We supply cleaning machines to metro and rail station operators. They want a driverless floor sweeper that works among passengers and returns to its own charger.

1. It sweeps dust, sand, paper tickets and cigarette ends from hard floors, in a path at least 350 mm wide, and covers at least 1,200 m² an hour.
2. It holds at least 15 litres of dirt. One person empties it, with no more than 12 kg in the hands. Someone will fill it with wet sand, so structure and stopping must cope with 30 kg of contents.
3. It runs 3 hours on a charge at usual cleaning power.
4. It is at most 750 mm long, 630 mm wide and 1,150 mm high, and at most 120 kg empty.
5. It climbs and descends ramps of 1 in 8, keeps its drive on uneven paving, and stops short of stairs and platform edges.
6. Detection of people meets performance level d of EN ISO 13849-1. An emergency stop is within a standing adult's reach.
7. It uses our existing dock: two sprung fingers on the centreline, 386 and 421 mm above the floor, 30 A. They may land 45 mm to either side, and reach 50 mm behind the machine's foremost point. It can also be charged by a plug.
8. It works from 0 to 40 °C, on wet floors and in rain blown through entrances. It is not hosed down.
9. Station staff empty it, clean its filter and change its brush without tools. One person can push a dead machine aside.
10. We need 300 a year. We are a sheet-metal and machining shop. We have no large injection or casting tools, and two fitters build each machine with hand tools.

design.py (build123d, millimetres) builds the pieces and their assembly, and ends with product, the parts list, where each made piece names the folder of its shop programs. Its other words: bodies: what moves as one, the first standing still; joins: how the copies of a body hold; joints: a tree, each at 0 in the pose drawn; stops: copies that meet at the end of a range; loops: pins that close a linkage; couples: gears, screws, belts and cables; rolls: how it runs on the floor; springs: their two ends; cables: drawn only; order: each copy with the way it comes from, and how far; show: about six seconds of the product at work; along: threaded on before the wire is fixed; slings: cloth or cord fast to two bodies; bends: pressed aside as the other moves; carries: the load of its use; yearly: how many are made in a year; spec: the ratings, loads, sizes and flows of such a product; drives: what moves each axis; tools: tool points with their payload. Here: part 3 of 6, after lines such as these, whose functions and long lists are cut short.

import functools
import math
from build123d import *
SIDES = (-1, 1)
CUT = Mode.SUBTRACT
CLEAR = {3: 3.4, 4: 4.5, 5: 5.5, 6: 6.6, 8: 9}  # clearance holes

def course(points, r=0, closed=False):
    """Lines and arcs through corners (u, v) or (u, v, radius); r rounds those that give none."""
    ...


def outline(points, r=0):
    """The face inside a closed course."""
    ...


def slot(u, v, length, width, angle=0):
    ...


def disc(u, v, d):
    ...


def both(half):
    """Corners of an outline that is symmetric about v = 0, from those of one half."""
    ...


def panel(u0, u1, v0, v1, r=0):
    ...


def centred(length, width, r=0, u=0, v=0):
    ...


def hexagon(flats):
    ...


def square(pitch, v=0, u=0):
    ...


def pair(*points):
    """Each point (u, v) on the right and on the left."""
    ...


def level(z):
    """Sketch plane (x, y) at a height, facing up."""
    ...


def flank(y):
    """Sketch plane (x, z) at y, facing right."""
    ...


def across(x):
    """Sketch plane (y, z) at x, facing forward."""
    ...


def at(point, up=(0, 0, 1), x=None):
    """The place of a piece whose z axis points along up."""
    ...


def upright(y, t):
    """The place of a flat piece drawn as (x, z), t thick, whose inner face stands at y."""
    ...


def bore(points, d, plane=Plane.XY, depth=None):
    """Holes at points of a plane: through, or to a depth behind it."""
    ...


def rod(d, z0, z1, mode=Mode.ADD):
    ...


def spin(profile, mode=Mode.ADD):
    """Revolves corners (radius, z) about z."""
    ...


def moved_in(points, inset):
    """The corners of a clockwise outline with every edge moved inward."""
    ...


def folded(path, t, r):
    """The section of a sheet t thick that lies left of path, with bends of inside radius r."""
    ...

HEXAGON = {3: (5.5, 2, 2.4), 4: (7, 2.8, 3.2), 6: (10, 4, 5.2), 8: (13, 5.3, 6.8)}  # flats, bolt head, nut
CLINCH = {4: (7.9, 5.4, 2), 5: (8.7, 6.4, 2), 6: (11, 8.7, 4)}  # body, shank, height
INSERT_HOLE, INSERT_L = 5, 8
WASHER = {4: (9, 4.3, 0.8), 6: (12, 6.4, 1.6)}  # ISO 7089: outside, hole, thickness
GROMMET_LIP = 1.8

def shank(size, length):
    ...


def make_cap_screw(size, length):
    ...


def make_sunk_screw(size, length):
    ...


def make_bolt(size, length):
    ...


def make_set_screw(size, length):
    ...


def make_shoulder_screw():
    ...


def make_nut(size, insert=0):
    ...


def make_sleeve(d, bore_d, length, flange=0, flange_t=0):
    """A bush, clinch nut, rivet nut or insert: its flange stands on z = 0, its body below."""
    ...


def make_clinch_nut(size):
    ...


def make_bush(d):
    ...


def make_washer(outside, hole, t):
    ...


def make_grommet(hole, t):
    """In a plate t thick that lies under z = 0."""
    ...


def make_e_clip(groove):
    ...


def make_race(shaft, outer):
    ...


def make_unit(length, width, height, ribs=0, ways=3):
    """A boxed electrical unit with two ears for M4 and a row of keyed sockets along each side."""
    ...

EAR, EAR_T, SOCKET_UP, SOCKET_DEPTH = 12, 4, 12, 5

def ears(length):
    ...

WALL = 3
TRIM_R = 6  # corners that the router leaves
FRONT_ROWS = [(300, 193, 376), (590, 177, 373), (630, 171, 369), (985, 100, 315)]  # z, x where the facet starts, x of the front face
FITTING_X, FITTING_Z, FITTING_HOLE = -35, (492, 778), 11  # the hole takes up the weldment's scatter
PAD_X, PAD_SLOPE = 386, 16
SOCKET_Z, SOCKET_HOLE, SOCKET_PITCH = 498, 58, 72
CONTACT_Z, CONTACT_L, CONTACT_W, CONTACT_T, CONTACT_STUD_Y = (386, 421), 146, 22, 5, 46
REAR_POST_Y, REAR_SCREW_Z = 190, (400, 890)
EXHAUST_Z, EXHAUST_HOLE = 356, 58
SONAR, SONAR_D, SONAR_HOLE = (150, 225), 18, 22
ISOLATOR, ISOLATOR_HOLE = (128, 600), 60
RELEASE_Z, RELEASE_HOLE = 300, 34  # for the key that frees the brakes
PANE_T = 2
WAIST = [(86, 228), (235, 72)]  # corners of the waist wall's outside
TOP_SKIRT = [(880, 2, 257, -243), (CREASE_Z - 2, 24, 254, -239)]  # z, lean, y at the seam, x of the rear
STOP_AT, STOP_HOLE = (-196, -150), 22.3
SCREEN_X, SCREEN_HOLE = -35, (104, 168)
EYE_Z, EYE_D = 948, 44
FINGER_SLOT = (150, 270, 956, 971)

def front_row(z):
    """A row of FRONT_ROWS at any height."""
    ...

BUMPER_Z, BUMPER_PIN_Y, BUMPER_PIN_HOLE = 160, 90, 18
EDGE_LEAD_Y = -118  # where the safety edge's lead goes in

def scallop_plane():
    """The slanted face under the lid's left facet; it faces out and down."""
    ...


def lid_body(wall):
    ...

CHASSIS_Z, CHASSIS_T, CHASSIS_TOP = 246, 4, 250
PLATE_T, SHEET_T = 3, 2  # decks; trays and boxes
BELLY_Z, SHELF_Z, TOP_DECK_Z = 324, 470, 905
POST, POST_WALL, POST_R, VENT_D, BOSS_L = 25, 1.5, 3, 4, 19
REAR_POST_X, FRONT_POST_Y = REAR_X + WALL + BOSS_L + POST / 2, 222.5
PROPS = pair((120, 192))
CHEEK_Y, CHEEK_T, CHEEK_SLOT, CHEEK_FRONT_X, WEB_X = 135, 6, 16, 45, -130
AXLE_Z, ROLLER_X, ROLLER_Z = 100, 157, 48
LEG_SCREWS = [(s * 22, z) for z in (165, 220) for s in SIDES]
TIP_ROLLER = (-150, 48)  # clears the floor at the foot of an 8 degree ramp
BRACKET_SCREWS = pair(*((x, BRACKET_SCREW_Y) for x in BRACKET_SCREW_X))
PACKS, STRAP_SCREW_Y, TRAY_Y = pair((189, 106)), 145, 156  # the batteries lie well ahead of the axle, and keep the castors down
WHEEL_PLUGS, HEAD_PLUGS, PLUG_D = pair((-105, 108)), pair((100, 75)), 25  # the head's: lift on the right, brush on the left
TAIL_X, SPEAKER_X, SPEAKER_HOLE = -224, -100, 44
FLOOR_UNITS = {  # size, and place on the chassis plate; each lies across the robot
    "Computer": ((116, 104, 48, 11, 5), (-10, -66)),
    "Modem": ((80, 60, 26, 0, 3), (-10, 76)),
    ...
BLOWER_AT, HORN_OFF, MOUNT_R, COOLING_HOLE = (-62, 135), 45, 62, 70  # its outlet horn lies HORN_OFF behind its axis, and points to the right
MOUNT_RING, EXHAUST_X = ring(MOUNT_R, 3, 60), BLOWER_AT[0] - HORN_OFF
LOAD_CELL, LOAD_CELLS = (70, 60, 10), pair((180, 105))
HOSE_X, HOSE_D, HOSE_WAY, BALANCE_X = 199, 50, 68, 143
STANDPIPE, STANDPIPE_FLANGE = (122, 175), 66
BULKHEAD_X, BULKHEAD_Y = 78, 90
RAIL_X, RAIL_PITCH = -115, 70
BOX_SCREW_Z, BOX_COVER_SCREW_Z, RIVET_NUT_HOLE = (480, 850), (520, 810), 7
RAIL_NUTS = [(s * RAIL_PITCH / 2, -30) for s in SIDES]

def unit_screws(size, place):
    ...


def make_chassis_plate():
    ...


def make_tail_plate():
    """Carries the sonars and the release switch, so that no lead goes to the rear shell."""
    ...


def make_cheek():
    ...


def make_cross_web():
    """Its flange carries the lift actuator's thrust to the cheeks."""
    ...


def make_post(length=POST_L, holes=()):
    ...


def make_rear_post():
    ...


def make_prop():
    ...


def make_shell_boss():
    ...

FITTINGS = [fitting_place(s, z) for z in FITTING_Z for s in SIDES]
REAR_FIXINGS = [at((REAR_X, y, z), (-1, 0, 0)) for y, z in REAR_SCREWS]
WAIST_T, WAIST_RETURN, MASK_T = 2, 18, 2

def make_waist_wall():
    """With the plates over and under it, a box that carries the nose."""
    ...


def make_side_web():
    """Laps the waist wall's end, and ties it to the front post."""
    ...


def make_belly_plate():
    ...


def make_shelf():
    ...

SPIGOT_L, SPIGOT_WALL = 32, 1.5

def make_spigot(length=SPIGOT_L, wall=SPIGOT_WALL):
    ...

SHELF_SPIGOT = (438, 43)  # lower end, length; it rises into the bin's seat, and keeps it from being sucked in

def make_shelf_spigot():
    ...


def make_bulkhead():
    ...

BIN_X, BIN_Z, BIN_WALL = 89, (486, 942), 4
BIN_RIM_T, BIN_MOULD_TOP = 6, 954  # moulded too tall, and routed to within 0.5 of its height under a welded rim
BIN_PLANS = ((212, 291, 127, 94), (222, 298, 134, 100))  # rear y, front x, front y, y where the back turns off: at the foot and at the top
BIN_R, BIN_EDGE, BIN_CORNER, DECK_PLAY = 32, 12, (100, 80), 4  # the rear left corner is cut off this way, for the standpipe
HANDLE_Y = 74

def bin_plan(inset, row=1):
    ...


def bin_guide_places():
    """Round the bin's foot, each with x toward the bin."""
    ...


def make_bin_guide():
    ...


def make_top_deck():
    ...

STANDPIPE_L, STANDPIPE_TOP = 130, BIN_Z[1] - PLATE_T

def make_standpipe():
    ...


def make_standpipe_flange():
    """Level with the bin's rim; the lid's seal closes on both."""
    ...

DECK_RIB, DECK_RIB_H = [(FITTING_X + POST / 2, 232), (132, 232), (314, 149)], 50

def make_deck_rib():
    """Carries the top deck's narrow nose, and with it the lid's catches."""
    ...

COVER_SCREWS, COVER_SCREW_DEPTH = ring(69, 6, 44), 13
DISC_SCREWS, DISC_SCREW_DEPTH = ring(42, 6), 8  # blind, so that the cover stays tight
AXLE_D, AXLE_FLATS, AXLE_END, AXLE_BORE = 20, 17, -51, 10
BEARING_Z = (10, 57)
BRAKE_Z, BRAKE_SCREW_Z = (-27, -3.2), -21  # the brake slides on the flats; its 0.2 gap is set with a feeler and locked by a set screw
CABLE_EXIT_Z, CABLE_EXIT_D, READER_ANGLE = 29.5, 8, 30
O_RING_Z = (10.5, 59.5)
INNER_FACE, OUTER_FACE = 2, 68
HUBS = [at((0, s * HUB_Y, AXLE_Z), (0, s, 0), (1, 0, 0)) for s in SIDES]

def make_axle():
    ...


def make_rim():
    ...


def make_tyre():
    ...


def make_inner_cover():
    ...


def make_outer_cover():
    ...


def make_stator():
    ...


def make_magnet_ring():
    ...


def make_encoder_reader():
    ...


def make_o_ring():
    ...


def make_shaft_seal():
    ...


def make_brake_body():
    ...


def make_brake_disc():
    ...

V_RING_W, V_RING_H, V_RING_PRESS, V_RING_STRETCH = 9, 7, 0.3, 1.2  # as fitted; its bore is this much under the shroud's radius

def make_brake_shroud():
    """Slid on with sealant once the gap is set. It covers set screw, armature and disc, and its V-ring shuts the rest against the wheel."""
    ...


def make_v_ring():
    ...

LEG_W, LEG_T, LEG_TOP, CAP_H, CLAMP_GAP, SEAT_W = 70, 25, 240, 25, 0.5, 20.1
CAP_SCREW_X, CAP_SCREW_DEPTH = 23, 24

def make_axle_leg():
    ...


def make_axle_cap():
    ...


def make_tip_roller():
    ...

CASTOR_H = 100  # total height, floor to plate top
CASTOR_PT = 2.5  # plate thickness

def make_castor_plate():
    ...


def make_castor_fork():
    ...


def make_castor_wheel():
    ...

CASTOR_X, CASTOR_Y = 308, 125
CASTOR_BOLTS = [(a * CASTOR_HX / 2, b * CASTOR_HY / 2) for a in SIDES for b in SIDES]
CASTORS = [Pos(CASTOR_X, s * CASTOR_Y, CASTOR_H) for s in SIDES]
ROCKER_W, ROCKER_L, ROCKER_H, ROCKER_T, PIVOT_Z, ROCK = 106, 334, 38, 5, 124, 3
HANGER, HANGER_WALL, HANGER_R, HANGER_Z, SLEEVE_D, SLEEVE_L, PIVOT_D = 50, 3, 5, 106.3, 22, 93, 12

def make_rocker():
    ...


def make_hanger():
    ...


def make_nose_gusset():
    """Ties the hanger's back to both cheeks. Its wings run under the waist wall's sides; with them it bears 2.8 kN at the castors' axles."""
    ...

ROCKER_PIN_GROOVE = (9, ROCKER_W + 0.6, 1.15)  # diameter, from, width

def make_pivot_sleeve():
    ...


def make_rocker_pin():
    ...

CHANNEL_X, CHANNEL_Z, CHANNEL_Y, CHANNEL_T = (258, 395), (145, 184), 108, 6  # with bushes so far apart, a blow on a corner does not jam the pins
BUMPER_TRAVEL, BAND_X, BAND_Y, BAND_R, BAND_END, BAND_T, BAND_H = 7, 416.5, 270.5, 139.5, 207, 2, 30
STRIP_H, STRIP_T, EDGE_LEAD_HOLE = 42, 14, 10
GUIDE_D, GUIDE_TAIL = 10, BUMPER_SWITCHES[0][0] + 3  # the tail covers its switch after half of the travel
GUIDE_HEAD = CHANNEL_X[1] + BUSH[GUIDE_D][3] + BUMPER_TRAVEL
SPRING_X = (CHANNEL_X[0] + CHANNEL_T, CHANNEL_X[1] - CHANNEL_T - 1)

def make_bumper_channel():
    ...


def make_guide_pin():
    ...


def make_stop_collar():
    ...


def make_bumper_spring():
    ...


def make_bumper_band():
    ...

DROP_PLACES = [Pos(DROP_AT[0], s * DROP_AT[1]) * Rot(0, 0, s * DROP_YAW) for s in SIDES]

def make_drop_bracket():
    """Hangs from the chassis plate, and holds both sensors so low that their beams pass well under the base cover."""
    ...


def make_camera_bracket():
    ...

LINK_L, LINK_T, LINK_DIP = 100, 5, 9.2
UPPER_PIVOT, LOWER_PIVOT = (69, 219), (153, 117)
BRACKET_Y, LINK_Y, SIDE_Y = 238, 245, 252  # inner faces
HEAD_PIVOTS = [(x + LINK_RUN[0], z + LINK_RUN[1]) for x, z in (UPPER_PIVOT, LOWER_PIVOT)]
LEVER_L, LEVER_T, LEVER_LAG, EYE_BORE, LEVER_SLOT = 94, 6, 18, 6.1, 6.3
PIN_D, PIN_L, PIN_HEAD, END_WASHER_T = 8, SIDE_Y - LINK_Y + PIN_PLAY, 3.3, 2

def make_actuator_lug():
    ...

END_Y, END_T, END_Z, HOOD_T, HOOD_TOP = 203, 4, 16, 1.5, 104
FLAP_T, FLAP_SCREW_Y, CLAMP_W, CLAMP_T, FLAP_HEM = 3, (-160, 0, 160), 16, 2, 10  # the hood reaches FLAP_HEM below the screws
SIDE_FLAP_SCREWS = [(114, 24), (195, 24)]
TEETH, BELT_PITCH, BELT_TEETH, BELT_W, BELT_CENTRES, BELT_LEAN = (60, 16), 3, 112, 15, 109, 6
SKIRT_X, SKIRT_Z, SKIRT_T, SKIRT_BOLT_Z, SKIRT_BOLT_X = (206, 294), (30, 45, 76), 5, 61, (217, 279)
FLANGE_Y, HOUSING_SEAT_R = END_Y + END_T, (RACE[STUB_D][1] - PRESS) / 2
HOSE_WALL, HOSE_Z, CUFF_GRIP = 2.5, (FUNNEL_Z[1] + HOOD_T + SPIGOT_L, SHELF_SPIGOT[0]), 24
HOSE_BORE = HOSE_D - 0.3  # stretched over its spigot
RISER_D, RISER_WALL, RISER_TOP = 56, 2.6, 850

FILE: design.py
DEFLECTOR_SCREWS, DEFLECTOR_T, DEFLECTOR_W = [(s * 22, 876) for s in SIDES], 1.5, 72
HANDLE_D, HANDLE_Z, HANDLE_TAP = 20, 912, 14
HANDLE_X = (BIN_X, BIN_PLANS[1][1] - 0.4)  # through both walls, of which the front one leans
HANDLES = [(s * HANDLE_Y, HANDLE_Z) for s in SIDES]
MOUTH_INSET = 24
SEAT_D, SEAT_T, SEAL_T, GASKET_T, ISOLATOR_GASKET_T = 78, 20, 12, 8, 6  # soft foam, 4 kPa when squeezed by a third
BIN_PAD_T = BIN_Z[0] - SHELF_Z - PLATE_T - LOAD_CELL[2]
BIN_STOP = (9, 130, 6)  # suction lifts the bin 2 against two of these, and its seat is then still squeezed by 5
BIN_STOPS = [(BIN_X + BIN_STOP[0] / 2, 0), (BIN_PLANS[1][1] - BIN_STOP[0] / 2, 0)]
FLUTE_Y, FLUTE_R, FLUTE_TOP = (-100, 0), (22, 18), 820  # two flutes stiffen the bin's back against the suction
FILTER, FILTER_FLANGE, FILTER_AT, FILTER_SCREW_Y = (122, 176, 40), (146, 200, 4), (194, -13), 112  # the flange's long sides lie across the robot
FILTER_SCREWS, FILTER_STANDOFF = [(FILTER_AT[0], FILTER_AT[1] + s * FILTER_SCREW_Y) for s in SIDES], (7.1, 5, 14)  # outside, thread, length: it sets the gasket's squeeze
FILTER_EAR_HOLE = 13.5  # the filter hangs in two soft grommets, between its gasket and its screws, and can be shaken
FILTER_ROOM, FILTER_ROOM_H, FILTER_BRIM = both([(97, 214, 24), (270, 136, 24)]), 45, 11
SHAKER_AT, SHAKER_PITCH, SHAKER_PAD, SHAKER_CABLE, SHAKER_GROMMET = (180, -110, 971), 44, (40, 60, 3), (122, -140), 10
SHAKER_ROOT_Y, SHAKER_PRELOAD = 108, 1  # the leaf is bent so many degrees further than it sits
MOUNT_D, MOUNT_H, MOUNT_STUD, MOUNT_TAP = 20, 20, 18, 6
BLOWER_Z = SHELF_Z + PLATE_T + MOUNT_H

BLOWER_D, BLOWER_CAN, BLOWER_FAN, BLOWER_TOP, HORN_Z, HORN_L = 140, 84, (68, 126), 146, 95, 85
ELBOW_R, ELBOW_LEG, SHORT_LEG, ELBOW_GRIP, JOINER_L, JOINER_WALL = 50, 102, 65, 15, 52, 2
EXHAUST_PIPE = (441, 62)  # lower end, length
INLET_Z, INLET_ANGLE = BLOWER_Z + BLOWER_TOP - ELBOW_GRIP + ELBOW_LEG, math.degrees(math.atan2(STANDPIPE[1] - BLOWER_AT[1], STANDPIPE[0] - BLOWER_AT[0]))
ELBOWS = [Pos(*STANDPIPE, INLET_Z) * Rot(0, 0, INLET_ANGLE) * Rot(0, 180, 0), Pos(EXHAUST_X, 0, EXHAUST_Z) * Rot(0, 180, 0)]  # standpipe, exhaust
SHORT_ELBOWS = [Pos(*BLOWER_AT, INLET_Z) * Rot(0, 0, INLET_ANGLE), Pos(EXHAUST_X, 0, BLOWER_Z + HORN_Z) * Rot(0, 0, 90)]  # the blower's inlet and outlet


@functools.cache
def bin_body(wall):
    with BuildPart() as body:
        loft([level(BIN_Z[0] + wall) * bin_plan(wall, 0), level(BIN_MOULD_TOP - wall) * bin_plan(wall)], ruled=True)
        fillet(body.edges().group_by(Axis.Z)[0] + body.edges().group_by(Axis.Z)[-1], BIN_EDGE - wall)
        low, high = (r + wall for r in FLUTE_R)
        flute = [(0, BIN_Z[0] - 1), (low, BIN_Z[0] - 1), (high, FLUTE_TOP + high, high - 1), (0, FLUTE_TOP + high)]
        add([Pos(BIN_X - 4, y) * Rot(0, 0, 180) * Solid.revolve(Plane.XZ * outline(flute), 360, Axis.Z) for y in FLUTE_Y], mode=CUT)
        rims = body.edges(Select.NEW).filter_by(lambda edge: edge.geom_type != GeomType.CIRCLE or edge.center().X < BIN_X + wall + 1)
        fillet(rims, 7 - wall)
    return body.part


def make_bin():
    with BuildPart() as tub:
        add(bin_body(0))
        add(bin_body(BIN_WALL), mode=CUT)
        split(bisect_by=level(BIN_Z[1] - BIN_RIM_T), keep=Keep.BOTTOM)
        bore(DEFLECTOR_SCREWS, CLEAR[5], across(BIN_X + 10), 10)
        bore(HANDLES, HANDLE_D + 0.2, Plane.YZ)
        bore([(HOSE_X, 0)], RISER_D + 0.2, level(BIN_Z[0] + 10), 10)
    return tub.part


def make_bin_rim():
    with BuildPart() as rim:
        extrude(bin_plan(0), BIN_RIM_T)
        extrude(bin_plan(MOUTH_INSET), BIN_RIM_T, mode=CUT)
    return rim.part


def make_bin_stop():
    with BuildPart() as stop:
        extrude(centred(*BIN_STOP[:2], 2), BIN_STOP[2])
    return stop.part


RISER_L, HANDLE_L = RISER_TOP - BIN_Z[0], HANDLE_X[1] - HANDLE_X[0]
HANDLE = [(0, -2), (11.5, -2), (12.5, -1), (12.5, 0), (HANDLE_D / 2, 0), (HANDLE_D / 2, HANDLE_L - 0.5), (HANDLE_D / 2 - 0.5, HANDLE_L), (3, HANDLE_L), (3, HANDLE_L - HANDLE_TAP), (0, HANDLE_L - HANDLE_TAP)]


def make_riser():
    return make_washer(RISER_D, RISER_D - 2 * RISER_WALL, RISER_L)


def make_bin_handle():
    """Spans the bin's mouth, above the dirt. Its flat head passes the open lid's seal."""
    with BuildPart() as handle:
        spin(HANDLE)
    return handle.part


def make_deflector():
    x = BIN_X + BIN_WALL
    with BuildPart() as deflector:
        extrude(Plane.XZ * folded([(HOSE_X + 50, 870), (HOSE_X + 26, 896), (x, 896), (x, 862)], DEFLECTOR_T, DEFLECTOR_T), DEFLECTOR_W / 2, both=True)
        bore(DEFLECTOR_SCREWS, CLINCH[5][1], across(x + 5), 10)
    return deflector.part


def make_bin_seat():
    """The bin's floor seals on its face, wherever the guides leave it."""
    return make_washer(SEAT_D, HOSE_D, SEAT_T)


def make_bin_pad():
    with BuildPart() as pad:
        extrude(centred(*LOAD_CELL[:2], 5), BIN_PAD_T)
    return pad.part


def make_load_cell():
    length, width, height = LOAD_CELL
    with BuildPart() as cell:
        extrude(centred(length, width, 5), height)
        extrude(centred(length + 2 * EAR, 24, 3), EAR_T)
        bore(ears(length), CLEAR[4])
    return cell.part


def filter_window():
    return centred(FILTER[0] + 3, FILTER[1] + 3, 5, *FILTER_AT)


def make_filter_gasket():
    with BuildPart() as gasket:
        extrude(centred(*FILTER_FLANGE[:2], 12, *FILTER_AT), GASKET_T)
        extrude(filter_window(), GASKET_T, mode=CUT)
    return gasket.part


def make_filter():
    """Its flange lies under z = 0. It hangs over the bin, into which the shaken dust falls."""
    (length, width, depth), t = FILTER, FILTER_FLANGE[2]
    pleats = [(v, 1 + 32 * (k % 2)) for k, v in enumerate(range(-85, 86, 10))]
    with BuildPart() as panel_filter:
        extrude([centred(*FILTER_FLANGE[:2], 12), slot(0, 0, 2 * FILTER_SCREW_Y + 24, 24, 90)], -t)
        extrude(centred(length, width, 4), depth)
        extrude(centred(length - 6, width - 8, 2), depth, both=True, mode=CUT)
        extrude(Plane.YZ * outline(pleats + [(u, v + 4) for u, v in reversed(pleats)]), length / 2 - 1, both=True)
        extrude(level(depth) * centred(SHAKER_PAD[0], width - 4, u=SHAKER_AT[0] - FILTER_AT[0]), -2.5)  # shaker bar
        bore(pair((0, FILTER_SCREW_Y)), FILTER_EAR_HOLE)
        extrude([centred(FILTER_EAR_HOLE - 1.5, 14, v=s * (FILTER_SCREW_Y + 7)) for s in SIDES], -t, mode=CUT)  # the grommets snap in from the ends
    return panel_filter.part


def make_shaker():
    with BuildPart() as shaker:
        extrude(centred(SHAKER_PITCH + 12, 16, 3), EAR_T)
        extrude(Plane.YZ * disc(0, 14, 24), 16, both=True)
        bore([(s * SHAKER_PITCH / 2, 0) for s in SIDES], CLEAR[4])
    return shaker.part


def make_shaker_arm():
    """A leaf that bridges the filter, and presses on the middle of its back. The motor hangs on its free end, and so has a lever of two."""
    (x, y, z), foot, top = SHAKER_AT, LINER_Z + LINER_T, FILTER_Z + FILTER[2] + SHAKER_PAD[2] - 0.5
    path = [(y + LINER_T, z - 12), (y + LINER_T, top), (SHAKER_ROOT_Y, top), (SHAKER_ROOT_Y, foot), (SHAKER_ROOT_Y + 19, foot)]
    with BuildPart() as arm:
        extrude(across(x) * folded(path, LINER_T, 1.5 * LINER_T), SHAKER_PITCH / 2 + 7, both=True)
        bore([(x + s * SHAKER_PITCH / 2, z) for s in SIDES], 4, flank(y), LINER_T + 1)
    return arm.part


def make_shaker_pad():
    with BuildPart() as pad:
        extrude(centred(*SHAKER_PAD[:2], 5), SHAKER_PAD[2])
    return pad.part


@functools.cache
def filter_room(wall):
    """The room over the filter and the standpipe, or with wall its outside."""
    with BuildPart() as room:
        extrude(outline(moved_in(FILTER_ROOM, -wall)[::-1]), FILTER_ROOM_H + wall, taper=3.5)
        fillet(room.edges().group_by(Axis.Z)[-1], 8 + wall)
    return room.part


FILTER_HOUSING_EDGE = [p[:2] for p in moved_in(FILTER_ROOM, -FILTER_BRIM)]


def make_filter_housing():
    with BuildPart() as housing:
        add(filter_room(WALL))
        extrude(outline(FILTER_HOUSING_EDGE), WALL)
        add(filter_room(0), mode=CUT)
        bore([SHAKER_CABLE], SHAKER_GROMMET)
    return housing.part


def make_pipe_joiner():
    return make_spigot(JOINER_L, JOINER_WALL)


def make_exhaust_pipe():
    """Passes the shelf, between two elbows."""
    return make_spigot(EXHAUST_PIPE[1], JOINER_WALL)


def make_elbow(leg=ELBOW_LEG):
    """Its legs run from the origin along -z and along x."""
    path = Plane.XZ * Wire(course([(0, -ELBOW_LEG), (0, 0), (leg, 0)], ELBOW_R))
    with BuildPart() as elbow:
        for d, mode in ((HOSE_D + 2 * HOSE_WALL, Mode.ADD), (HOSE_BORE, CUT)):
            sweep(level(-ELBOW_LEG) * disc(0, 0, d), path, mode=mode)
    return elbow.part


def make_blower():
    """A bypass motor: the working air leaves the fan's casing by the horn, and never meets the motor, which a fan of its own cools from below."""
    (low, high), r, horn = BLOWER_FAN, BLOWER_D / 2, flank(0) * Pos(-HORN_OFF, HORN_Z)
    with BuildPart() as blower:
        spin([(0, low), (r, low, 4), (r, high - 4, 4), (HOSE_D / 2, high), (HOSE_D / 2, BLOWER_TOP), (0, BLOWER_TOP)])
        extrude(Plane(horn).offset(15) * disc(0, 0, HOSE_D), HORN_L - 15)
        spin([(0, low + 3), (r - 2, low + 3, 2), (r - 2, high - 6, 2), (HOSE_D / 2 - 2, high - 2), (HOSE_D / 2 - 2, BLOWER_TOP), (0, BLOWER_TOP)], CUT)
        extrude(Plane(horn) * disc(0, 0, HOSE_D - 4), HORN_L, mode=CUT)
        spin([(BLOWER_CAN / 2 - 2, 0), (BLOWER_CAN / 2, 0), (BLOWER_CAN / 2, low), (BLOWER_CAN / 2 - 2, low)])
        extrude([Plane.YZ.rotated((0, 0, 60 * k)) * slot(0, low - 10, 28, 10) for k in range(3)], BLOWER_CAN, both=True, mode=CUT)  # the cooling air's way out
        rod(58, 16, low)  # motor
        extrude([Rot(0, 0, 60 + 120 * k) * panel(BLOWER_CAN / 2 - 1.5, MOUNT_R + 10, -10, 10, 1) for k in range(3)], 10)
        rod(31, 24, low - 6, CUT)
        rod(8.05, 16, low + 3, CUT)  # the shaft is sealed in the casing's floor
        bore(MOUNT_RING, 6, level(10), 10)
    return blower.part


def make_impeller():
    low = BLOWER_FAN[0] + 22
    with BuildPart() as impeller:
        rod(8, 5, low + 8)
        extrude([level(5) * (Rot(0, 0, 45 * k) * panel(0, 37, -0.6, 0.6)) for k in range(8)], 9)  # cooling fan
        rod(30, 24.2, BLOWER_FAN[0] - 6.2)
        rod(120, low, low + 1.5)
        extrude([level(low) * (Rot(0, 0, 40 * k) * panel(18, 57, 14, 15.2)) for k in range(9)], 14)
        spin([(24, low + 14), (60, low + 14), (60, low + 15.5), (24, low + 15.5)])
    return impeller.part


def make_rubber_mount():
    with BuildPart() as mount:
        rod(MOUNT_D, 0, MOUNT_H)
        rod(6, MOUNT_H, MOUNT_H + MOUNT_STUD)
        bore([(0, 0)], 6, level(MOUNT_TAP), MOUNT_TAP)
    return mount.part


def make_silencer():
    """Leads cool air from under the shelf to the motor."""
    return make_sleeve(100, 76, MOUNT_H)


# ---------------------------------------------------------------- lid
HINGE_X, HINGE_Z, HINGE_Y, LID_OPEN = 36, 1000, 90, 100
HINGE_L, HINGE_R, LEAF_T, LEAF_SCREWS = 50, 6.5, 6, [(s * 15, -22) for s in SIDES]
HINGE_SCREWS = [(s * HINGE_Y + y, HINGE_Z + z) for s in SIDES for y, z in LEAF_SCREWS]
LINER_Z, LINER_T, TONGUE_Y = 950, 2.5, 125
HAND_SCREW_Z = LINER_Z + LINER_T - FILTER_STANDOFF[2]
FILTER_Z = HAND_SCREW_Z + GROMMET_LIP + FILTER_FLANGE[2]
GRIP, GRIP_TOP, GRIP_INSERTS = (-98, 58, -34), 977, [(-62, -24), (28, -24)]  # along the facet from, to; how far in
GRIP_BACK, SLOT_CAMERA_U, SLOT_CAMERA_L, SLOT_LEAD_UP = -14, -14, 60, 15
SLOT_CAMERA = [(GRIP_BACK, 4), (2, 4), (11, 16), (11, 18), (GRIP_BACK, 18)]  # its section, outward and upward: the face looks 37 degrees down
HOLDER_X, HOLDER_W, LENS_D, LENS_L, PANE_D = 304, 58, 20, 16, 28
LENS_AT, LENS_DIP = (326, 0, 952), 25  # the camera looks down out of the eye, and sees the floor from 240 before the bumper
LENS = Plane(Pos(LENS_AT) * Rot(0, LENS_DIP, 0) * across(0).location)


def grip_plane():
    """On the liner, along the chord of the lid's left facet, with y outward."""
    chord = scallop_plane()
    return Plane((chord.origin.X, chord.origin.Y, LINER_Z + LINER_T), chord.x_dir, (0, 0, 1))


GRIP_SCREWS = pair(*(tuple(grip_plane().from_local_coords(p))[:2] for p in GRIP_INSERTS))


def make_grip(side=1):
    """Lines the finger slot, and joins the lid to its liner."""
    x0, x1, z0, z1 = FINGER_SLOT
    high = GRIP_TOP - LINER_Z - LINER_T
    with BuildPart() as grip:
        extrude(grip_plane() * panel(GRIP[0], GRIP[1], GRIP[2], 30, 4), high)
        add(lid_body(WALL), mode=Mode.INTERSECT)
        extrude(grip_plane().offset(z0 - LINER_Z - LINER_T - 1) * panel(GRIP[0] + 6, GRIP[1] - 6, GRIP_BACK, 40, 5), z1 - z0 + 2, mode=CUT)
        extrude(grip_plane().offset(INSERT_L + 4) * panel(GRIP[0] + 3, GRIP[1] - 3, GRIP[2] - 5, GRIP_BACK - WALL), high, mode=CUT)
        bore(GRIP_INSERTS, INSERT_HOLE, grip_plane().offset(high), high)
        extrude(Plane(grip_plane().location * flank(GRIP_BACK + 1).location) * disc(SLOT_CAMERA_U, SLOT_LEAD_UP, 5), WALL + 2, mode=CUT)  # for the camera's lead
        if side < 0:
            mirror(about=Plane.XZ, mode=Mode.REPLACE)
    return grip.part


def make_right_grip():
    return make_grip(-1)


def on_grip(side, u, v, up):
    """A point given along the facet, outward and upward."""
    x, y, z = grip_plane().from_local_coords((u, v, up))
    return x, side * y, z


SLOT_CAMERAS = [at(on_grip(s, SLOT_CAMERA_U, 0, 0), x=(s * grip_plane().x_dir.X, grip_plane().x_dir.Y, 0)) for s in SIDES]


def make_slot_camera():
    """Looks down past the scallop, and ranges what lies on the floor."""
    (v0, w0), (v1, w1) = SLOT_CAMERA[1:3]
    with BuildPart() as camera:
        extrude(Plane.YZ * outline(SLOT_CAMERA), SLOT_CAMERA_L / 2, both=True)
        bore([(u, 0) for u in (-14, 0, 14)], 8, Plane((0, (v0 + v1) / 2, (w0 + w1) / 2), (1, 0, 0), (0, w1 - w0, v0 - v1)), 1)  # lenses
    return camera.part


def make_camera_holder():
    """A flange behind the eye, a funnel, and a sleeve for the camera."""
    mouth = across(LENS_AT[0] + 14)
    with BuildPart() as holder:
        extrude(across(350) * disc(0, EYE_Z, HOLDER_W), -30)
        add(lid_body(WALL).moved(Pos(-2.5, 0, 0)), mode=CUT)  # flange
        loft([LENS.offset(-2.5) * disc(0, 0, PANE_D + 5), mouth * disc(0, EYE_Z, HOLDER_W + 2)], ruled=True)
        extrude(LENS * disc(0, 0, LENS_D + 5), -LENS_L)
        add(lid_body(WALL), mode=Mode.INTERSECT)
        loft([LENS.offset(PANE_T - 0.5) * disc(0, 0, PANE_D), mouth * disc(0, EYE_Z, HOLDER_W - 5)], ruled=True, mode=CUT)
        extrude(LENS * disc(0, 0, PANE_D + 0.4), 10, mode=CUT)
        bore([(0, 0)], LENS_D + 0.3, LENS, LENS_L)
    return holder.part


def make_brow_camera():
    with BuildPart() as camera:
        rod(LENS_D, -LENS_L, -0.5)
        bore([(0, 0)], 10, level(0), 2)
    return camera.part


def make_brow_window():
    with BuildPart() as window:
        rod(PANE_D, 0, PANE_T)
    return window.part


def make_liner():
    x = HINGE_X + HINGE_R
    edge = [(x + 12, TONGUE_Y, 0), (86, TONGUE_Y, 4), (86, 244, 8), (96, 244, 8), (322, 148, 20), (322, HOLDER_W / 2 + 3, 4), (HOLDER_X - 3, HOLDER_W / 2 + 3, 4)]
    with BuildPart() as liner:
        extrude(level(LINER_Z) * outline(both(edge)), LINER_T)
        extrude(Plane.XZ * folded([(x, HINGE_Z - 11), (x, LINER_Z), (x + 14, LINER_Z)], LINER_T, LINER_T), TONGUE_Y, both=True)
        extrude(level(LINER_Z) * filter_window(), LINER_T, mode=CUT)
        bore([STANDPIPE], HOSE_D - 2 * SPIGOT_WALL)
        bore(FILTER_SCREWS, FILTER_STANDOFF[0])
        bore(GRIP_SCREWS, CLEAR[4])
        bore(HINGE_SCREWS, CLEAR[5], Plane.YZ)
    return liner.part


def make_lid_seal():
    with BuildPart() as seal:
        extrude(bin_plan(BIN_EDGE - 2), SEAL_T)
        extrude(Pos(*STANDPIPE) * Rot(0, 0, math.degrees(math.atan2(*BIN_CORNER[::-1]))) * centred(STANDPIPE_FLANGE + 2, 100, STANDPIPE_FLANGE / 2, v=STANDPIPE_FLANGE / 2 + 1 - 50), SEAL_T)
        extrude(bin_plan(MOUTH_INSET + 1), SEAL_T, mode=CUT)
        bore([STANDPIPE], HOSE_D - 2 * SPIGOT_WALL)
    return seal.part


def make_hinge_bracket():
    x, foot = HINGE_X - HINGE_R, TOP_DECK_Z + PLATE_T
    with BuildPart() as bracket:
        extrude(Plane.XZ * folded([(-8, foot), (x, foot), (x, HINGE_Z - 11)], PLATE_T, PLATE_T), TONGUE_Y, both=True)
        bore(HINGE_SCREWS, CLEAR[5], Plane.YZ)
    return bracket.part


def make_hinge_leaf(moving):
    """A one-way torque hinge, folded shut, with tapped leaves and a stop."""
    s, split = (1 if moving else -1), 5
    own, other = ((split + 0.2, HINGE_L / 2), (-HINGE_L / 2, split))[:: 1 if moving else -1]
    with BuildPart() as leaf:
        extrude(Plane.XZ * panel(s * (HINGE_R - LEAF_T), s * HINGE_R, -32, 0), HINGE_L / 2, both=True)
        bore([(0, 0)], 2 * HINGE_R + 0.6, flank(other[0] - 0.2), other[1] - other[0] + 0.4)
        extrude(flank(own[1]) * disc(0, 0, 2 * HINGE_R), own[1] - own[0])
        if moving:
            extrude(flank(own[1]) * panel(0, 4, 0, 11), own[1] - own[0])
            bore([(0, 0)], 6.05, Plane.XZ)
        else:
            extrude(flank(other[1]) * Rot(0, 0, LID_OPEN - 90) * outline([(-11, 0), (-7, 0), (-7, -4), (-4, -8), (-4, -9), (-11, -9)]), other[1] - other[0])
            extrude(Plane.XZ * disc(0, 0, 6), HINGE_L / 2, both=True)
        bore(LEAF_SCREWS, 5, Plane.YZ)
    return leaf.part


CATCH_H = LINER_Z - TOP_DECK_Z - PLATE_T


def make_catch():
    with BuildPart() as catch:
        rod(6, -12, 0)
        extrude(hexagon(13), 8)
        rod(12, 8, CATCH_H - 8)
        rod(16, CATCH_H - 8, CATCH_H)
    return catch.part


def make_cover_rail():
    """Bonded inside the top cover's skirt, which leans in."""
    (z0, _, y0, _), (z1, _, y1, _) = TOP_SKIRT
    lean, low, high = (y1 - y0) / (z1 - z0), 46, 70
    with BuildPart() as rail:
        extrude(Plane.YZ * folded([(-40, 0), (-16, 0), (lean * low, low), (lean * high, high)], SHEET_T, SHEET_T), RAIL_PITCH / 2 + 12, both=True)
        bore(RAIL_NUTS, CLINCH[4][1], level(SHEET_T), SHEET_T)
    return rail.part


# ---------------------------------------------------------------- fittings on the skin
GUARD_BASE_T, GUARD_PIN, GUARD_OPEN, GUARD_TAIL = 2, (35, 7), 100, (9, 3)  # the tail's reach and thickness; it meets the base when the shroud is open


def make_stop_button():
    with BuildPart() as button:
        rod(29.5, GUARD_BASE_T, 8)
        rod(22, -16, GUARD_BASE_T)
        extrude(level(-16) * centred(15, 15, 2), -26)  # two NC contacts
    return button.part


def make_stop_head():
    with BuildPart() as head:
        spin([(0, 8), (8, 8), (8, 11), (15, 11), (15, 19, 5), (0, 20)])
    return head.part


def make_ring_nut(size):
    return make_sleeve(size + 7, size, 5)


@functools.cache
def make_panel_switch():
    with BuildPart() as switch:
        rod(29.5, 0, 5)
        rod(20, 5, 7)
        rod(22, -16, 0)
        extrude(level(-16) * centred(15, 15, 2), -26)
    return switch.part


def make_guard_base():
    with BuildPart() as base:
        rod(56, 0, GUARD_BASE_T)
        extrude(centred(20, 26, 2, v=GUARD_PIN[0] - 2), GUARD_BASE_T)
        extrude(Plane.YZ * disc(*GUARD_PIN, 12), 6, both=True)
        extrude(Plane.YZ * disc(*GUARD_PIN, 4), 9, both=True)
        bore([(0, 0)], STOP_HOLE)
    return base.part


def make_guard_shroud():
    """Open on top and toward the operator, for a palm; it flips up for the fingers that twist the head out."""
    (y, z), (reach, t) = GUARD_PIN, GUARD_TAIL
    tail = GUARD_OPEN - math.degrees(math.asin((z - GUARD_BASE_T - t / 2) / reach))
    cheek = [disc(y, z, 9), panel(y - 10.5, y, z - 3, z + 3), Pos(y, z) * Rot(0, 0, tail) * slot(reach / 2, 0, reach + t, t)]
    with BuildPart() as shroud:
        spin([(25, GUARD_BASE_T), (27, GUARD_BASE_T), (26.5, 28, 1), (23.5, 28), (23.5, 26), (24.5, 25)])
        extrude(Plane.XZ * centred(40, 40, 8, v=30), 30, mode=CUT)
        for x in (-9, 6.2):
            extrude([across(x) * face for face in cheek], 2.8)
        bore([GUARD_PIN], 4.2, Plane.YZ)
    return shroud.part


def make_screen():
    with BuildPart() as screen:
        extrude(centred(SCREEN_HOLE[0] + 10, SCREEN_HOLE[1] + 10, 8), 2)
        extrude(centred(SCREEN_HOLE[0] - 1, SCREEN_HOLE[1] - 1, TRIM_R), -22)
        extrude(level(2) * centred(86, 154), -0.4, mode=CUT)
    return screen.part


def make_speaker():
    with BuildPart() as speaker:
        spin([(22, 0), (25, 0), (25, 3), (14, 10), (14, 17), (0, 17), (0, 5), (8, 6)])
    return speaker.part


SONAR_L = 50


def make_sonar():
    with BuildPart() as sonar:
        rod(SONAR_D, -SONAR_L, 0)
    return sonar.part


MOTOR_PLUG_Z = (-48, 18)


def make_motor_plug():
    """A panel socket, whose flange bears under z = 0, with its keyed plug on."""
    with BuildPart() as socket:
        spin([(0, MOTOR_PLUG_Z[1]), (PLUG_D / 2, MOTOR_PLUG_Z[1]), (PLUG_D / 2, 0), (16, 0), (16, -3), (12, -3), (12, -8), (14, -8), (14, -24), (11, -24), (11, -40), (7, MOTOR_PLUG_Z[0]), (0, MOTOR_PLUG_Z[0])])
    return socket.part


SOCKET_W, SOCKET_T, SOCKET_BACK, PILOT_PLUG = 90, 6, 32, (18, 22)  # the pilot contact's plug: how far to the right, and its length


def make_socket():
    with BuildPart() as socket:
        extrude(centred(SOCKET_W, SOCKET_W, 8), SOCKET_T)
        rod(SOCKET_HOLE - 1, -SOCKET_BACK, 0)
        extrude(level(-SOCKET_BACK) * disc(-PILOT_PLUG[0], 0, 10), -PILOT_PLUG[1])
        spin([(0, SOCKET_T), (29, SOCKET_T), (29, 14), (33, 14), (33, 27, 4), (0, 27)])  # sprung cap
        extrude(Plane.YZ * disc(36, 17, 12), 14, both=True)
        bore(square(SOCKET_PITCH), CLEAR[4])
    return socket.part


CONTACT_STEP, CONTACT_PAD_T, STUD_L, LUG_T = (16, 2.5), 1, 30, 1  # the ends lie lower than the middle


def make_contact():
    """Two studs are screwed in flush and brazed, so that no current crosses a joint that plastic holds tight."""
    with BuildPart() as contact:
        extrude(centred(CONTACT_L, CONTACT_W, 8), CONTACT_T)
        extrude([level(CONTACT_T) * centred(2 * CONTACT_STEP[0], 2 * CONTACT_W, u=s * CONTACT_L / 2) for s in SIDES], -CONTACT_STEP[1], mode=CUT)
        bore([(s * CONTACT_STUD_Y, 0) for s in SIDES], 6)
    return contact.part


def make_contact_pad():
    with BuildPart() as pad:
        extrude(centred(CONTACT_L + 4, CONTACT_W + 4, 10), CONTACT_PAD_T)
        bore([(s * CONTACT_STUD_Y, 0) for s in SIDES], CLEAR[6])
    return pad.part


def make_stud():
    with BuildPart() as stud:
        spin([(0, 0), *shank(6, STUD_L)])
    return stud.part


def make_contact_lug():
    with BuildPart() as lug:
        extrude(slot(5, 0, 22, 12), LUG_T)
        extrude(across(14) * disc(0, 3.5, 7), 10)
        bore([(0, 0)], WASHER[6][1])
    return lug.part


# ---------------------------------------------------------------- battery and electronics
BATTERY, BATTERY_POSTS, PORT_Y = (128, 262, 128), (46, 100), 42  # width, length, height; posts on the rear end, ports on both ends
BATTERY_Z, TRAY_FLANGE = BELLY_Z + CHASSIS_T + SHEET_T, (-36, 105)
BATTERY_PAD, STRAP_W, STRAP_GAP, BATTERY_PADS = (36, 50, 6), 40, 4, pair((0, 95))
DIODE, DIODE_Z = (70, 44, 20), 680
BOX_X, BOX_Y, BOX_Z = -150, 175, (450, 880)
BOX_EAR_X = REAR_POST_X - POST / 2 - 1
BOX_FLOOR = BOX_X - SHEET_T
BOX_COVER_PLAY = 0.5  # between each flange of the cover and the box's end
BOX_SCREWS, BOX_COVER_SCREWS = ([(s * REAR_POST_Y, z) for z in heights for s in SIDES] for heights in (BOX_SCREW_Z, BOX_COVER_SCREW_Z))
UNITS = {  # size, ribs, sockets a side; and place (y, z) on the box's floor
    "Isolator": ((60, 60, 65, 0, 3), ISOLATOR),
    "Main fuse": ((60, 26, 24, 0, 3), (ISOLATOR[0], 535)),
    "Contactor": ((56, 44, 55, 0, 3), (ISOLATOR[0], 690)),
    "Fuse block": ((60, 60, 34, 0, 3), (ISOLATOR[0], 790)),
    "Wheel drive": ((150, 97, 31, 14, 3), (-3, 558)),
    "Brush driver": ((96, 44, 28, 9, 3), (0, 715)),
    "Fan driver": ((96, 44, 28, 9, 3), (0, 800)),
    "Safety relay": ((84, 56, 24, 0, 7), (-116, 775)),
}
PLUG_OUT = {"Wheel drive": 25, "Safety relay": 14}  # how far their plugs stand out; beyond each there is room to draw it
PLUG_X, ROW_X, COMB_T = BOX_FLOOR - SOCKET_UP, -196, 8
ENTRIES = {  # where each lead leaves the box's foot: x, y, diameter
    "plus": (PLUG_X, ISOLATOR[0], 7), "minus": (PLUG_X, 164, 7), "right hub": (PLUG_X, -40.5, 7), "left hub": (PLUG_X, 34.5, 7), "battery bus": (PLUG_X, -3, 4),
    **{name: (ROW_X, y, d) for name, y, d in (
        ("bus", -164, 4), ("right sonar", -154, 4), ("left sonar", -144, 4), ("stop", -134, 5), ("reset", -124, 4), ("lid", -114, 4), ("12 V", -102, 6), ("shaker", -90, 4),
        ("actuator", -80, 5), ("light", -70, 4), ("sensors", -58, 8), ("brakes", -45, 6), ("fan", 44, 7), ("brush", 58, 7), ("speaker", -34, 4),
        ("scanner", -24, 6), ("to converter", -14, 4), ("from converter", -5, 4), ("right cell", 4, 4), ("level", 13, 4), ("left cell", 22, 4),
    )},
}
UNIT_SCREWS = [p for size, place in UNITS.values() for p in unit_screws(size, place)]
BOARD, BOARD_T, BOARD_R, STANDOFF_L, STANDOFF_D = (110, 76), 1.6, 3, 10, 4.2
BOARD_HOLES = [(a * 50, b * 33) for a in SIDES for b in SIDES]
BOARDS = {"Power board": (-131, 520), "Motion board": (-131, 640)}
PLUG_ROW = 29
PLUGS = {  # the middle of each header on its board
    "Power board": {"supply": (-30, -PLUG_ROW), "computer": (30, -PLUG_ROW), "motion": (-30, PLUG_ROW), "converter": (-12, PLUG_ROW)},
    "Motion board": {
        **{name: (-35 + 14 * k, PLUG_ROW) for k, name in enumerate(("computer", "stopped", "bumped", "right sonar", "left sonar", "supply"))},
        **{name: (-36 + 12 * k, -PLUG_ROW) for k, name in enumerate(("relay", "lid", "shaker", "drives", "speaker", "actuator", "light"))},
        **{name: (-47, 13 * k) for k, name in enumerate(("left cell", "level", "right cell"), -1)},
    },
}
BOARD_SCREWS = [(y - v, z - u) for y, z in BOARDS.values() for u, v in BOARD_HOLES]


def on_box(place, off=0):
    return at((BOX_FLOOR - off, *place), (-1, 0, 0))


def on_board(name, off=0):
    return on_box(BOARDS[name], STANDOFF_L - SHEET_T + off) * Rot(0, 0, 90)


def make_battery():
    """Its rear end faces y."""
    (y, z), end = BATTERY_POSTS, BATTERY[1] / 2
    with BuildPart() as battery:
        extrude(centred(*BATTERY[:2], 8), BATTERY[2])
        extrude([flank(end) * disc(s * y, z, 16) for s in SIDES], -12)
        extrude([flank(end) * centred(20, 20, 3, s * PORT_Y, z / 2) for s in SIDES], SOCKET_DEPTH, mode=CUT)  # CAN in and out
        extrude(flank(-end) * centred(22, 30, 3, PORT_Y, z), -SOCKET_DEPTH, mode=CUT)  # charging port
    return battery.part


def make_battery_tray():
    """Its rear end faces y; the flanges stop short of the scanner."""
    x, (front, rear) = BATTERY[0] / 2 + SHEET_T + 0.5, TRAY_FLANGE
    with BuildPart() as tray:
        extrude(flank(rear) * folded([(-x - SHEET_T, 18), (-x - SHEET_T, 0), (x + SHEET_T, 0), (x + SHEET_T, 18)], SHEET_T, SHEET_T), rear - front, dir=(0, -1, 0))
        extrude([centred(BATTERY[0] - 8, 2 * rear, 5), centred(STRAP_W + 4, 2 * TRAY_Y, 5)], SHEET_T)
        extrude(centred(96, 170, 12), SHEET_T, mode=CUT)
        bore(pair((0, STRAP_SCREW_Y)), CLEAR[6])
    return tray.part


def make_battery_pad():
    with BuildPart() as pad:
        extrude(centred(*BATTERY_PAD[:2], 5), BATTERY_PAD[2])
    return pad.part


def make_battery_strap():
    y, top = BATTERY[1] / 2 + 0.5, BATTERY[2] + STRAP_GAP
    with BuildPart() as strap:
        extrude(Plane.YZ * folded([(-TRAY_Y, 0), (-y, 0), (-y, top), (y, top), (y, 0), (TRAY_Y, 0)], SHEET_T, SHEET_T), STRAP_W / 2, both=True)
        bore(pair((0, STRAP_SCREW_Y)), CLEAR[6])
    return strap.part


def make_electronics_box():
    y, ear = BOX_Y - SHEET_T, BOX_EAR_X - SHEET_T
    with BuildPart() as box:
        extrude(level(BOX_Z[0]) * folded(both([(ear, REAR_POST_Y + 13), (ear, y), (BOX_FLOOR, y)]), SHEET_T, SHEET_T), BOX_Z[1] - BOX_Z[0])
        extrude([Plane.XZ * centred(20, 8, u=ear, v=z) for z in BOX_Z], 300, both=True, mode=CUT)  # room for the cover's bends
        bore(BOX_SCREWS + BOX_COVER_SCREWS, CLEAR[5], Plane.YZ)
        bore(UNIT_SCREWS, CLINCH[4][1], Plane.YZ)
        bore(BOARD_SCREWS, STANDOFF_D, Plane.YZ)
    return box.part


def make_box_cover():
    """Its upper flange roofs the box, and its lower one backs the cable comb. It comes off over the box's own screws."""
    x, y = BOX_EAR_X - 2 * SHEET_T, BOX_Y + 1.5
    z0, z1 = BOX_Z[0] - BOX_COVER_PLAY, BOX_Z[1] + BOX_COVER_PLAY
    with BuildPart() as cover:
        extrude(Plane.XZ * folded([(BOX_X + 6, z1 + SHEET_T), (x, z1 + SHEET_T), (x, z0 - SHEET_T), (ROW_X - 9, z0 - SHEET_T)], SHEET_T, SHEET_T), y, both=True)
        extrude(across(x) * panel(-REAR_POST_Y - 13, REAR_POST_Y + 13, z0 + 12, z1 - 12, 4), SHEET_T)
        bore(BOX_COVER_SCREWS, CLEAR[5], Plane.YZ)
        bore(BOX_SCREWS, 12, Plane.YZ)
        bore([ISOLATOR], HOSE_D, Plane.YZ)
    return cover.part


def make_cable_comb():
    """Shuts the box's foot; the cover squeezes it."""
    with BuildPart() as comb:
        extrude(panel(BOX_EAR_X - SHEET_T - 1, BOX_FLOOR, SHEET_T - BOX_Y, BOX_Y - SHEET_T, SHEET_T), COMB_T)
        extrude([disc(*entry) for entry in ENTRIES.values()], COMB_T, mode=CUT)  # each hole is slit to the edge
    return comb.part


def make_plug(unit):
    """Its nose stands in a socket of the unit, under z = 0."""
    length, *_, ways = UNITS[unit][0]
    width = 0.8 * length / (ways + 1)
    with BuildPart() as body:
        extrude(centred(width - 0.1, 7.9), -SOCKET_DEPTH)
        extrude(centred(width + 1, 12, 2), PLUG_OUT[unit])
    return body.part


def sockets(unit):
    """The mouths of a unit's sockets."""
    (length, width, *_, ways), (y, z) = UNITS[unit]
    return [at((PLUG_X, y + (k - (ways - 1) / 2) * length / (ways + 1), z + s * width / 2), (0, 0, s), (0, 1, 0)) for s in SIDES for k in range(ways)]


def make_isolator():
    size = UNITS["Isolator"][0]
    with BuildPart() as isolator:
        add(make_unit(*size))
        rod(14, size[2], 74)
        extrude(level(74) * slot(0, 0, 44, 14), 12)  # handle
    return isolator.part


def make_isolator_gasket():
    return make_washer(SEAT_D, HOSE_D, ISOLATOR_GASKET_T)


@functools.cache
def make_board():
    with BuildPart() as board:
        extrude(centred(*BOARD, BOARD_R), BOARD_T)
        bore(BOARD_HOLES, 3.2)
    return board.part


def make_standoff(outside=STANDOFF_D, size=3, length=STANDOFF_L):
    with BuildPart() as standoff:
        rod(outside, 0, length)
        bore([(0, 0)], size)
    return standoff.part


# ---------------------------------------------------------------- assembly
UP, DOWN, AHEAD, ASTERN, LEFT, RIGHT = (0, 0, 1), (0, 0, -1), (1, 0, 0), (-1, 0, 0), (0, 1, 0), (0, -1, 0)
OUT, IN = (RIGHT, LEFT), (LEFT, RIGHT)
FLIP = Rot(180, 0, 0)
DECK_TOP, BELLY_TOP, SHELF_TOP = TOP_DECK_Z + PLATE_T, BELLY_Z + CHASSIS_T, SHELF_Z + PLATE_T
ROLLER_ENDS = [at((ROLLER_X, 0, ROLLER_Z), (0, s, 0), (-s, 0, 0)) for s in SIDES]

CARTRIDGES = [ROLLER_ENDS[0] * Pos(0, 0, END_T), ROLLER_ENDS[1]]  # the right one sits in the door
BELT_PLACE = ROLLER_ENDS[1] * Rot(0, 0, -BELT_LEAN)
MOTOR = BELT_PLACE * Pos(0, BELT_CENTRES, END_Y)
ON_SHAFT = Rot(90, 0, 0) * Pos(*UPPER_PIVOT)
FORKS = [place * Rot(0, 0, 180) for place in CASTORS]
GUIDES = [(s * BUMPER_PIN_Y, BUMPER_Z) for s in SIDES]
NAME_LEAN = math.atan2(FRONT_ROWS[2][2] - FRONT_ROWS[3][2], FRONT_ROWS[3][0] - FRONT_ROWS[2][0])
NAME_WAY = Vector(math.cos(NAME_LEAN), 0, math.sin(NAME_LEAN))
DIODE_PLACE = at((front_row(DIODE_Z)[2] - WALL / NAME_WAY.X, 0, DIODE_Z), tuple(-NAME_WAY))
RELEASE_PLACE = at((TAIL_X - PLATE_T, 0, RELEASE_Z), ASTERN)
SHAKER_PLACE = at(SHAKER_AT, RIGHT)
PACK_PLACES = [Pos(x, y, BATTERY_Z) * Rot(0, 0, 90) for x, y in PACKS]


def on_level(z, points, up=UP):
    return [at((x, y, z), up) for x, y in points]


def on_front(x, points, up=AHEAD):
    return [at((x, y, z), up) for y, z in points]


def on_sides(y, points, way=1):
    """Places at points (x, z), first all on the right, then on the left; facing out, or with way -1 in."""
    return [at((x, s * y, z), (0, s * way, 0)) for s in SIDES for x, z in points]


def xz(point, y=0):
    return [point[0], y, point[1]]


def times(places, piece):
    return [place * piece for place in places]


def within(places, z, points=((0, 0),), turn=Rot()):
    return [place * Pos(u, v, z) * turn for place in places for u, v in points]


def paired(y, t, turn=Rot()):
    return [upright(s * y, t) * turn for s in SIDES]


LINK_PINS = on_sides(BRACKET_Y + LINK_T + PIN_L, [LOWER_PIVOT]) + on_sides(LINK_Y + LINK_T + PIN_L, HEAD_PIVOTS)
SKIRT_BOLTS = [(x, SKIRT_BOLT_Z) for x in SKIRT_BOLT_X]
CONTACT_NUT_X = PAD_X - WALL - WASHER[6][2]
LUG_X = CONTACT_NUT_X - HEXAGON[6][2]
SIDE_FLAP_Y = (-FLANGE_Y - END_T, FLANGE_Y)  # on the door, and on the left end plate
SIDE_FLAP_FIXINGS = [at((x, y + s * FLAP_T, z), (0, s, 0)) for s, y in zip(SIDES, SIDE_FLAP_Y) for x, z in SIDE_FLAP_SCREWS]
CUFFS = [Pos(HOSE_X, 0, HOSE_Z[0]) * Rot(0, 0, 90), Pos(HOSE_X, 0, HOSE_Z[1]) * Rot(0, 0, -90) * FLIP]
ELBOW_MOUTHS = [elbow * mouth for elbows, leg in ((ELBOWS, ELBOW_LEG), (SHORT_ELBOWS, SHORT_LEG)) for elbow in elbows for mouth in (Pos(0, 0, 7 - ELBOW_LEG) * Rot(0, 0, 90), at((leg - 7, 0, 0), AHEAD, UP))]


def on_floor(name):
    return Pos(*FLOOR_UNITS[name][1], CHASSIS_TOP) * Rot(0, 0, 90) * make_unit(*FLOOR_UNITS[name][0])


if __name__ == "__main__":
    assembly = Compound(children=[
        Pos(0, 0, CHASSIS_Z) * make_chassis_plate(),  # Chassis plate-1
        *times(paired(CHEEK_Y, CHEEK_T), make_cheek()),  # Cheek
        make_cross_web(),  # Cross web-1
        flank(LEVER_T / 2).location * make_actuator_lug(),  # Actuator lug-1
        Pos(CASTOR_X, 0, HANGER_Z) * make_hanger(),  # Hanger-1
        make_nose_gusset(),  # Nose gusset-1
        *times(DROP_PLACES, make_drop_bracket()),  # Drop bracket
        across(TAIL_X - PLATE_T).location * make_tail_plate(),  # Tail plate-1
        *times(on_level(CHASSIS_TOP, BRACKET_SCREWS), make_clinch_nut(6)),  # Chassis nut
        at((CASTOR_X - SLEEVE_L / 2, 0, PIVOT_Z), AHEAD) * make_pivot_sleeve(),  # Pivot sleeve-1
        make_bumper_channel(),  # Bumper channel-1
        make_camera_bracket(),  # Camera bracket-1
        Pos(0, 0, CHASSIS_TOP) * make_waist_wall(),  # Waist wall-1
        *times(paired(WAIST[0][1], WAIST_T), make_side_web()),  # Side web
        Pos(0, 0, BELLY_Z) * make_belly_plate(),  # Belly plate-1
        *times(on_level(BELLY_TOP, PROPS), make_prop()),  # Prop
        *times(on_level(CHASSIS_TOP, pair((FITTING_X, FRONT_POST_Y))), make_post()),  # Front post
        *times(on_level(CHASSIS_TOP, pair((REAR_POST_X, REAR_POST_Y))), make_rear_post()),  # Rear post
        *times(within(FITTINGS + REAR_FIXINGS, -WALL - BOSS_L), make_shell_boss()),  # Shell boss
        Pos(0, 0, SHELF_Z) * make_shelf(),  # Shelf-1
        Pos(HOSE_X, 0, SHELF_SPIGOT[0]) * make_shelf_spigot(),  # Shelf spigot-1
        *times(bin_guide_places(), make_bin_guide()),  # Bin guide
        across(BULKHEAD_X).location * make_bulkhead(),  # Bulkhead-1
        Pos(0, 0, TOP_DECK_Z) * make_top_deck(),  # Top deck-1
        Pos(*STANDPIPE, STANDPIPE_TOP - STANDPIPE_L) * make_standpipe(),  # Standpipe-1
        Pos(*STANDPIPE, STANDPIPE_TOP) * make_standpipe_flange(),  # Standpipe flange-1
        Pos(0, 0, TOP_DECK_Z - DECK_RIB_H) * make_deck_rib(),  # Deck rib-1
        *times(on_front(BOX_EAR_X + 1, BOX_SCREWS + BOX_COVER_SCREWS, ASTERN), make_sleeve(RIVET_NUT_HOLE, 5, 12, 10, 1)),  # Rivet nut
        *times(on_level(CHASSIS_Z, WHEEL_PLUGS + HEAD_PLUGS), make_motor_plug()),  # Motor plug
        *times(on_level(CHASSIS_TOP, WHEEL_PLUGS + HEAD_PLUGS, DOWN), make_ring_nut(PLUG_D)),  # Motor plug nut

        *times(paired(CHEEK_Y + CHEEK_T, LEG_T), make_axle_leg()),  # Axle leg
        *times(on_sides(CHEEK_Y, LEG_SCREWS, -1), make_cap_screw(8, 25)),  # Leg screw
        *times(paired(CHEEK_Y + CHEEK_T, LEG_T), make_axle_cap()),  # Axle cap
        *times(on_level(AXLE_Z - CLAMP_GAP - CAP_H, [(u * CAP_SCREW_X, s * (CHEEK_Y + CHEEK_T + LEG_T / 2)) for s in SIDES for u in SIDES], DOWN), make_cap_screw(8, 45)),  # Cap screw
        *times(HUBS, make_axle()),  # Axle
        *times(within(HUBS, AXLE_END + 11), make_sleeve(AXLE_BORE + 0.6, 7, 10)),  # Cable seal
        *times([hub * at((11.5, 0, CABLE_EXIT_Z), AHEAD) for hub in HUBS], make_sleeve(CABLE_EXIT_D, CABLE_EXIT_D - 1, 7)),  # Lead bush
        *times(HUBS, make_stator()),  # Hub stator
        *times(HUBS, make_magnet_ring()),  # Hub magnet ring
        *times(HUBS, make_rim()),  # Rim
        *times(HUBS, make_tyre()),  # Tyre
        *times(HUBS, make_inner_cover()),  # Inner cover
        *times(HUBS, make_outer_cover()),  # Outer cover
        *times(within(HUBS, OUTER_FACE, COVER_SCREWS), make_sunk_screw(5, 16)),  # Outer cover screw
        *times(within(HUBS, INNER_FACE, COVER_SCREWS, FLIP), make_sunk_screw(5, 16)),  # Inner cover screw
        *times([hub * Pos(0, 0, z) for hub in HUBS for z in BEARING_Z], make_race(AXLE_D, False)),  # Hub bearing inner
        *times([hub * Pos(0, 0, z) for hub in HUBS for z in BEARING_Z], make_race(AXLE_D, True)),  # Hub bearing outer
        *times([hub * Pos(0, 0, z) for hub in HUBS for z in O_RING_Z], make_o_ring()),  # Cover O-ring
        *times(within(HUBS, INNER_FACE), make_shaft_seal()),  # Hub seal
        *times(within(HUBS, 21), make_sleeve(62, 52.05, 8)),  # Encoder ring
        *times(HUBS, make_encoder_reader()),  # Encoder reader
        *times(HUBS, make_brake_body()),  # Brake body
        *times(within(HUBS, BRAKE_SCREW_Z, [(0, AXLE_FLATS / 2 + 16)], Rot(-90, 0, 0)), make_set_screw(5, 16)),  # Brake set screw
        *times(HUBS, make_brake_shroud()),  # Brake shroud
        *times(within(HUBS, INNER_FACE - V_RING_W), make_v_ring()),  # Brake seal
        *times(HUBS, make_brake_disc()),  # Brake disc
        *times(within(HUBS, BRAKE_Z[1] + 0.2, DISC_SCREWS, FLIP), make_sunk_screw(4, 10)),  # Brake disc screw
        *times(on_sides(CHEEK_Y + CHEEK_T + 0.2, [TIP_ROLLER]), make_tip_roller()),  # Tip roller
        *times(on_sides(CHEEK_Y + CHEEK_T, [TIP_ROLLER]), make_shoulder_screw()),  # Tip roller screw
        *times(on_sides(CHEEK_Y, [TIP_ROLLER], -1), make_nut(8)),  # Tip roller nut

        Pos(CASTOR_X, 0, CASTOR_H) * make_rocker(),  # Rocker-1
        *times([at((CASTOR_X + s * SLEEVE_L / 2, 0, PIVOT_Z), (s, 0, 0)) for s in SIDES], make_bush(PIVOT_D)),  # Rocker bush
        at((CASTOR_X - ROCKER_W / 2, 0, PIVOT_Z), AHEAD) * make_rocker_pin(),  # Rocker pin-1
        at((CASTOR_X - ROCKER_W / 2 + ROCKER_PIN_GROOVE[1], 0, PIVOT_Z), AHEAD, UP) * make_e_clip(9),  # Rocker clip-1
        *times(CASTORS, make_castor_plate()),  # Castor plate
        *times(FORKS, make_castor_fork()),  # Castor fork
        *times(FORKS, make_castor_wheel()),  # Castor wheel
        *times(within(CASTORS, -CASTOR_PT, CASTOR_BOLTS, FLIP), make_bolt(8, 20)),  # Castor bolt
        *times(within(CASTORS, ROCKER_T, CASTOR_BOLTS), make_nut(8, 2.4)),  # Castor nut

        *times(on_front(CHANNEL_X[0], GUIDES, ASTERN) + on_front(CHANNEL_X[1], GUIDES), make_bush(GUIDE_D)),  # Guide bush
        *times(on_front(0, GUIDES), make_guide_pin()),  # Guide pin
        *times(on_front(GUIDE_HEAD, GUIDES), make_stop_collar()),  # Stop collar
        *times([at((SPRING_X[1], *p), AHEAD, UP) for p in GUIDES], make_e_clip(8)),  # Guide clip
        *times(on_front(SPRING_X[0], GUIDES), make_bumper_spring()),  # Bumper spring
        Pos(0, 0, BUMPER_Z) * make_bumper_band(),  # Bumper band-1
        at((BAND_X + BAND_T, EDGE_LEAD_Y, BUMPER_Z), AHEAD) * make_grommet(EDGE_LEAD_HOLE, BAND_T),  # Band grommet-1
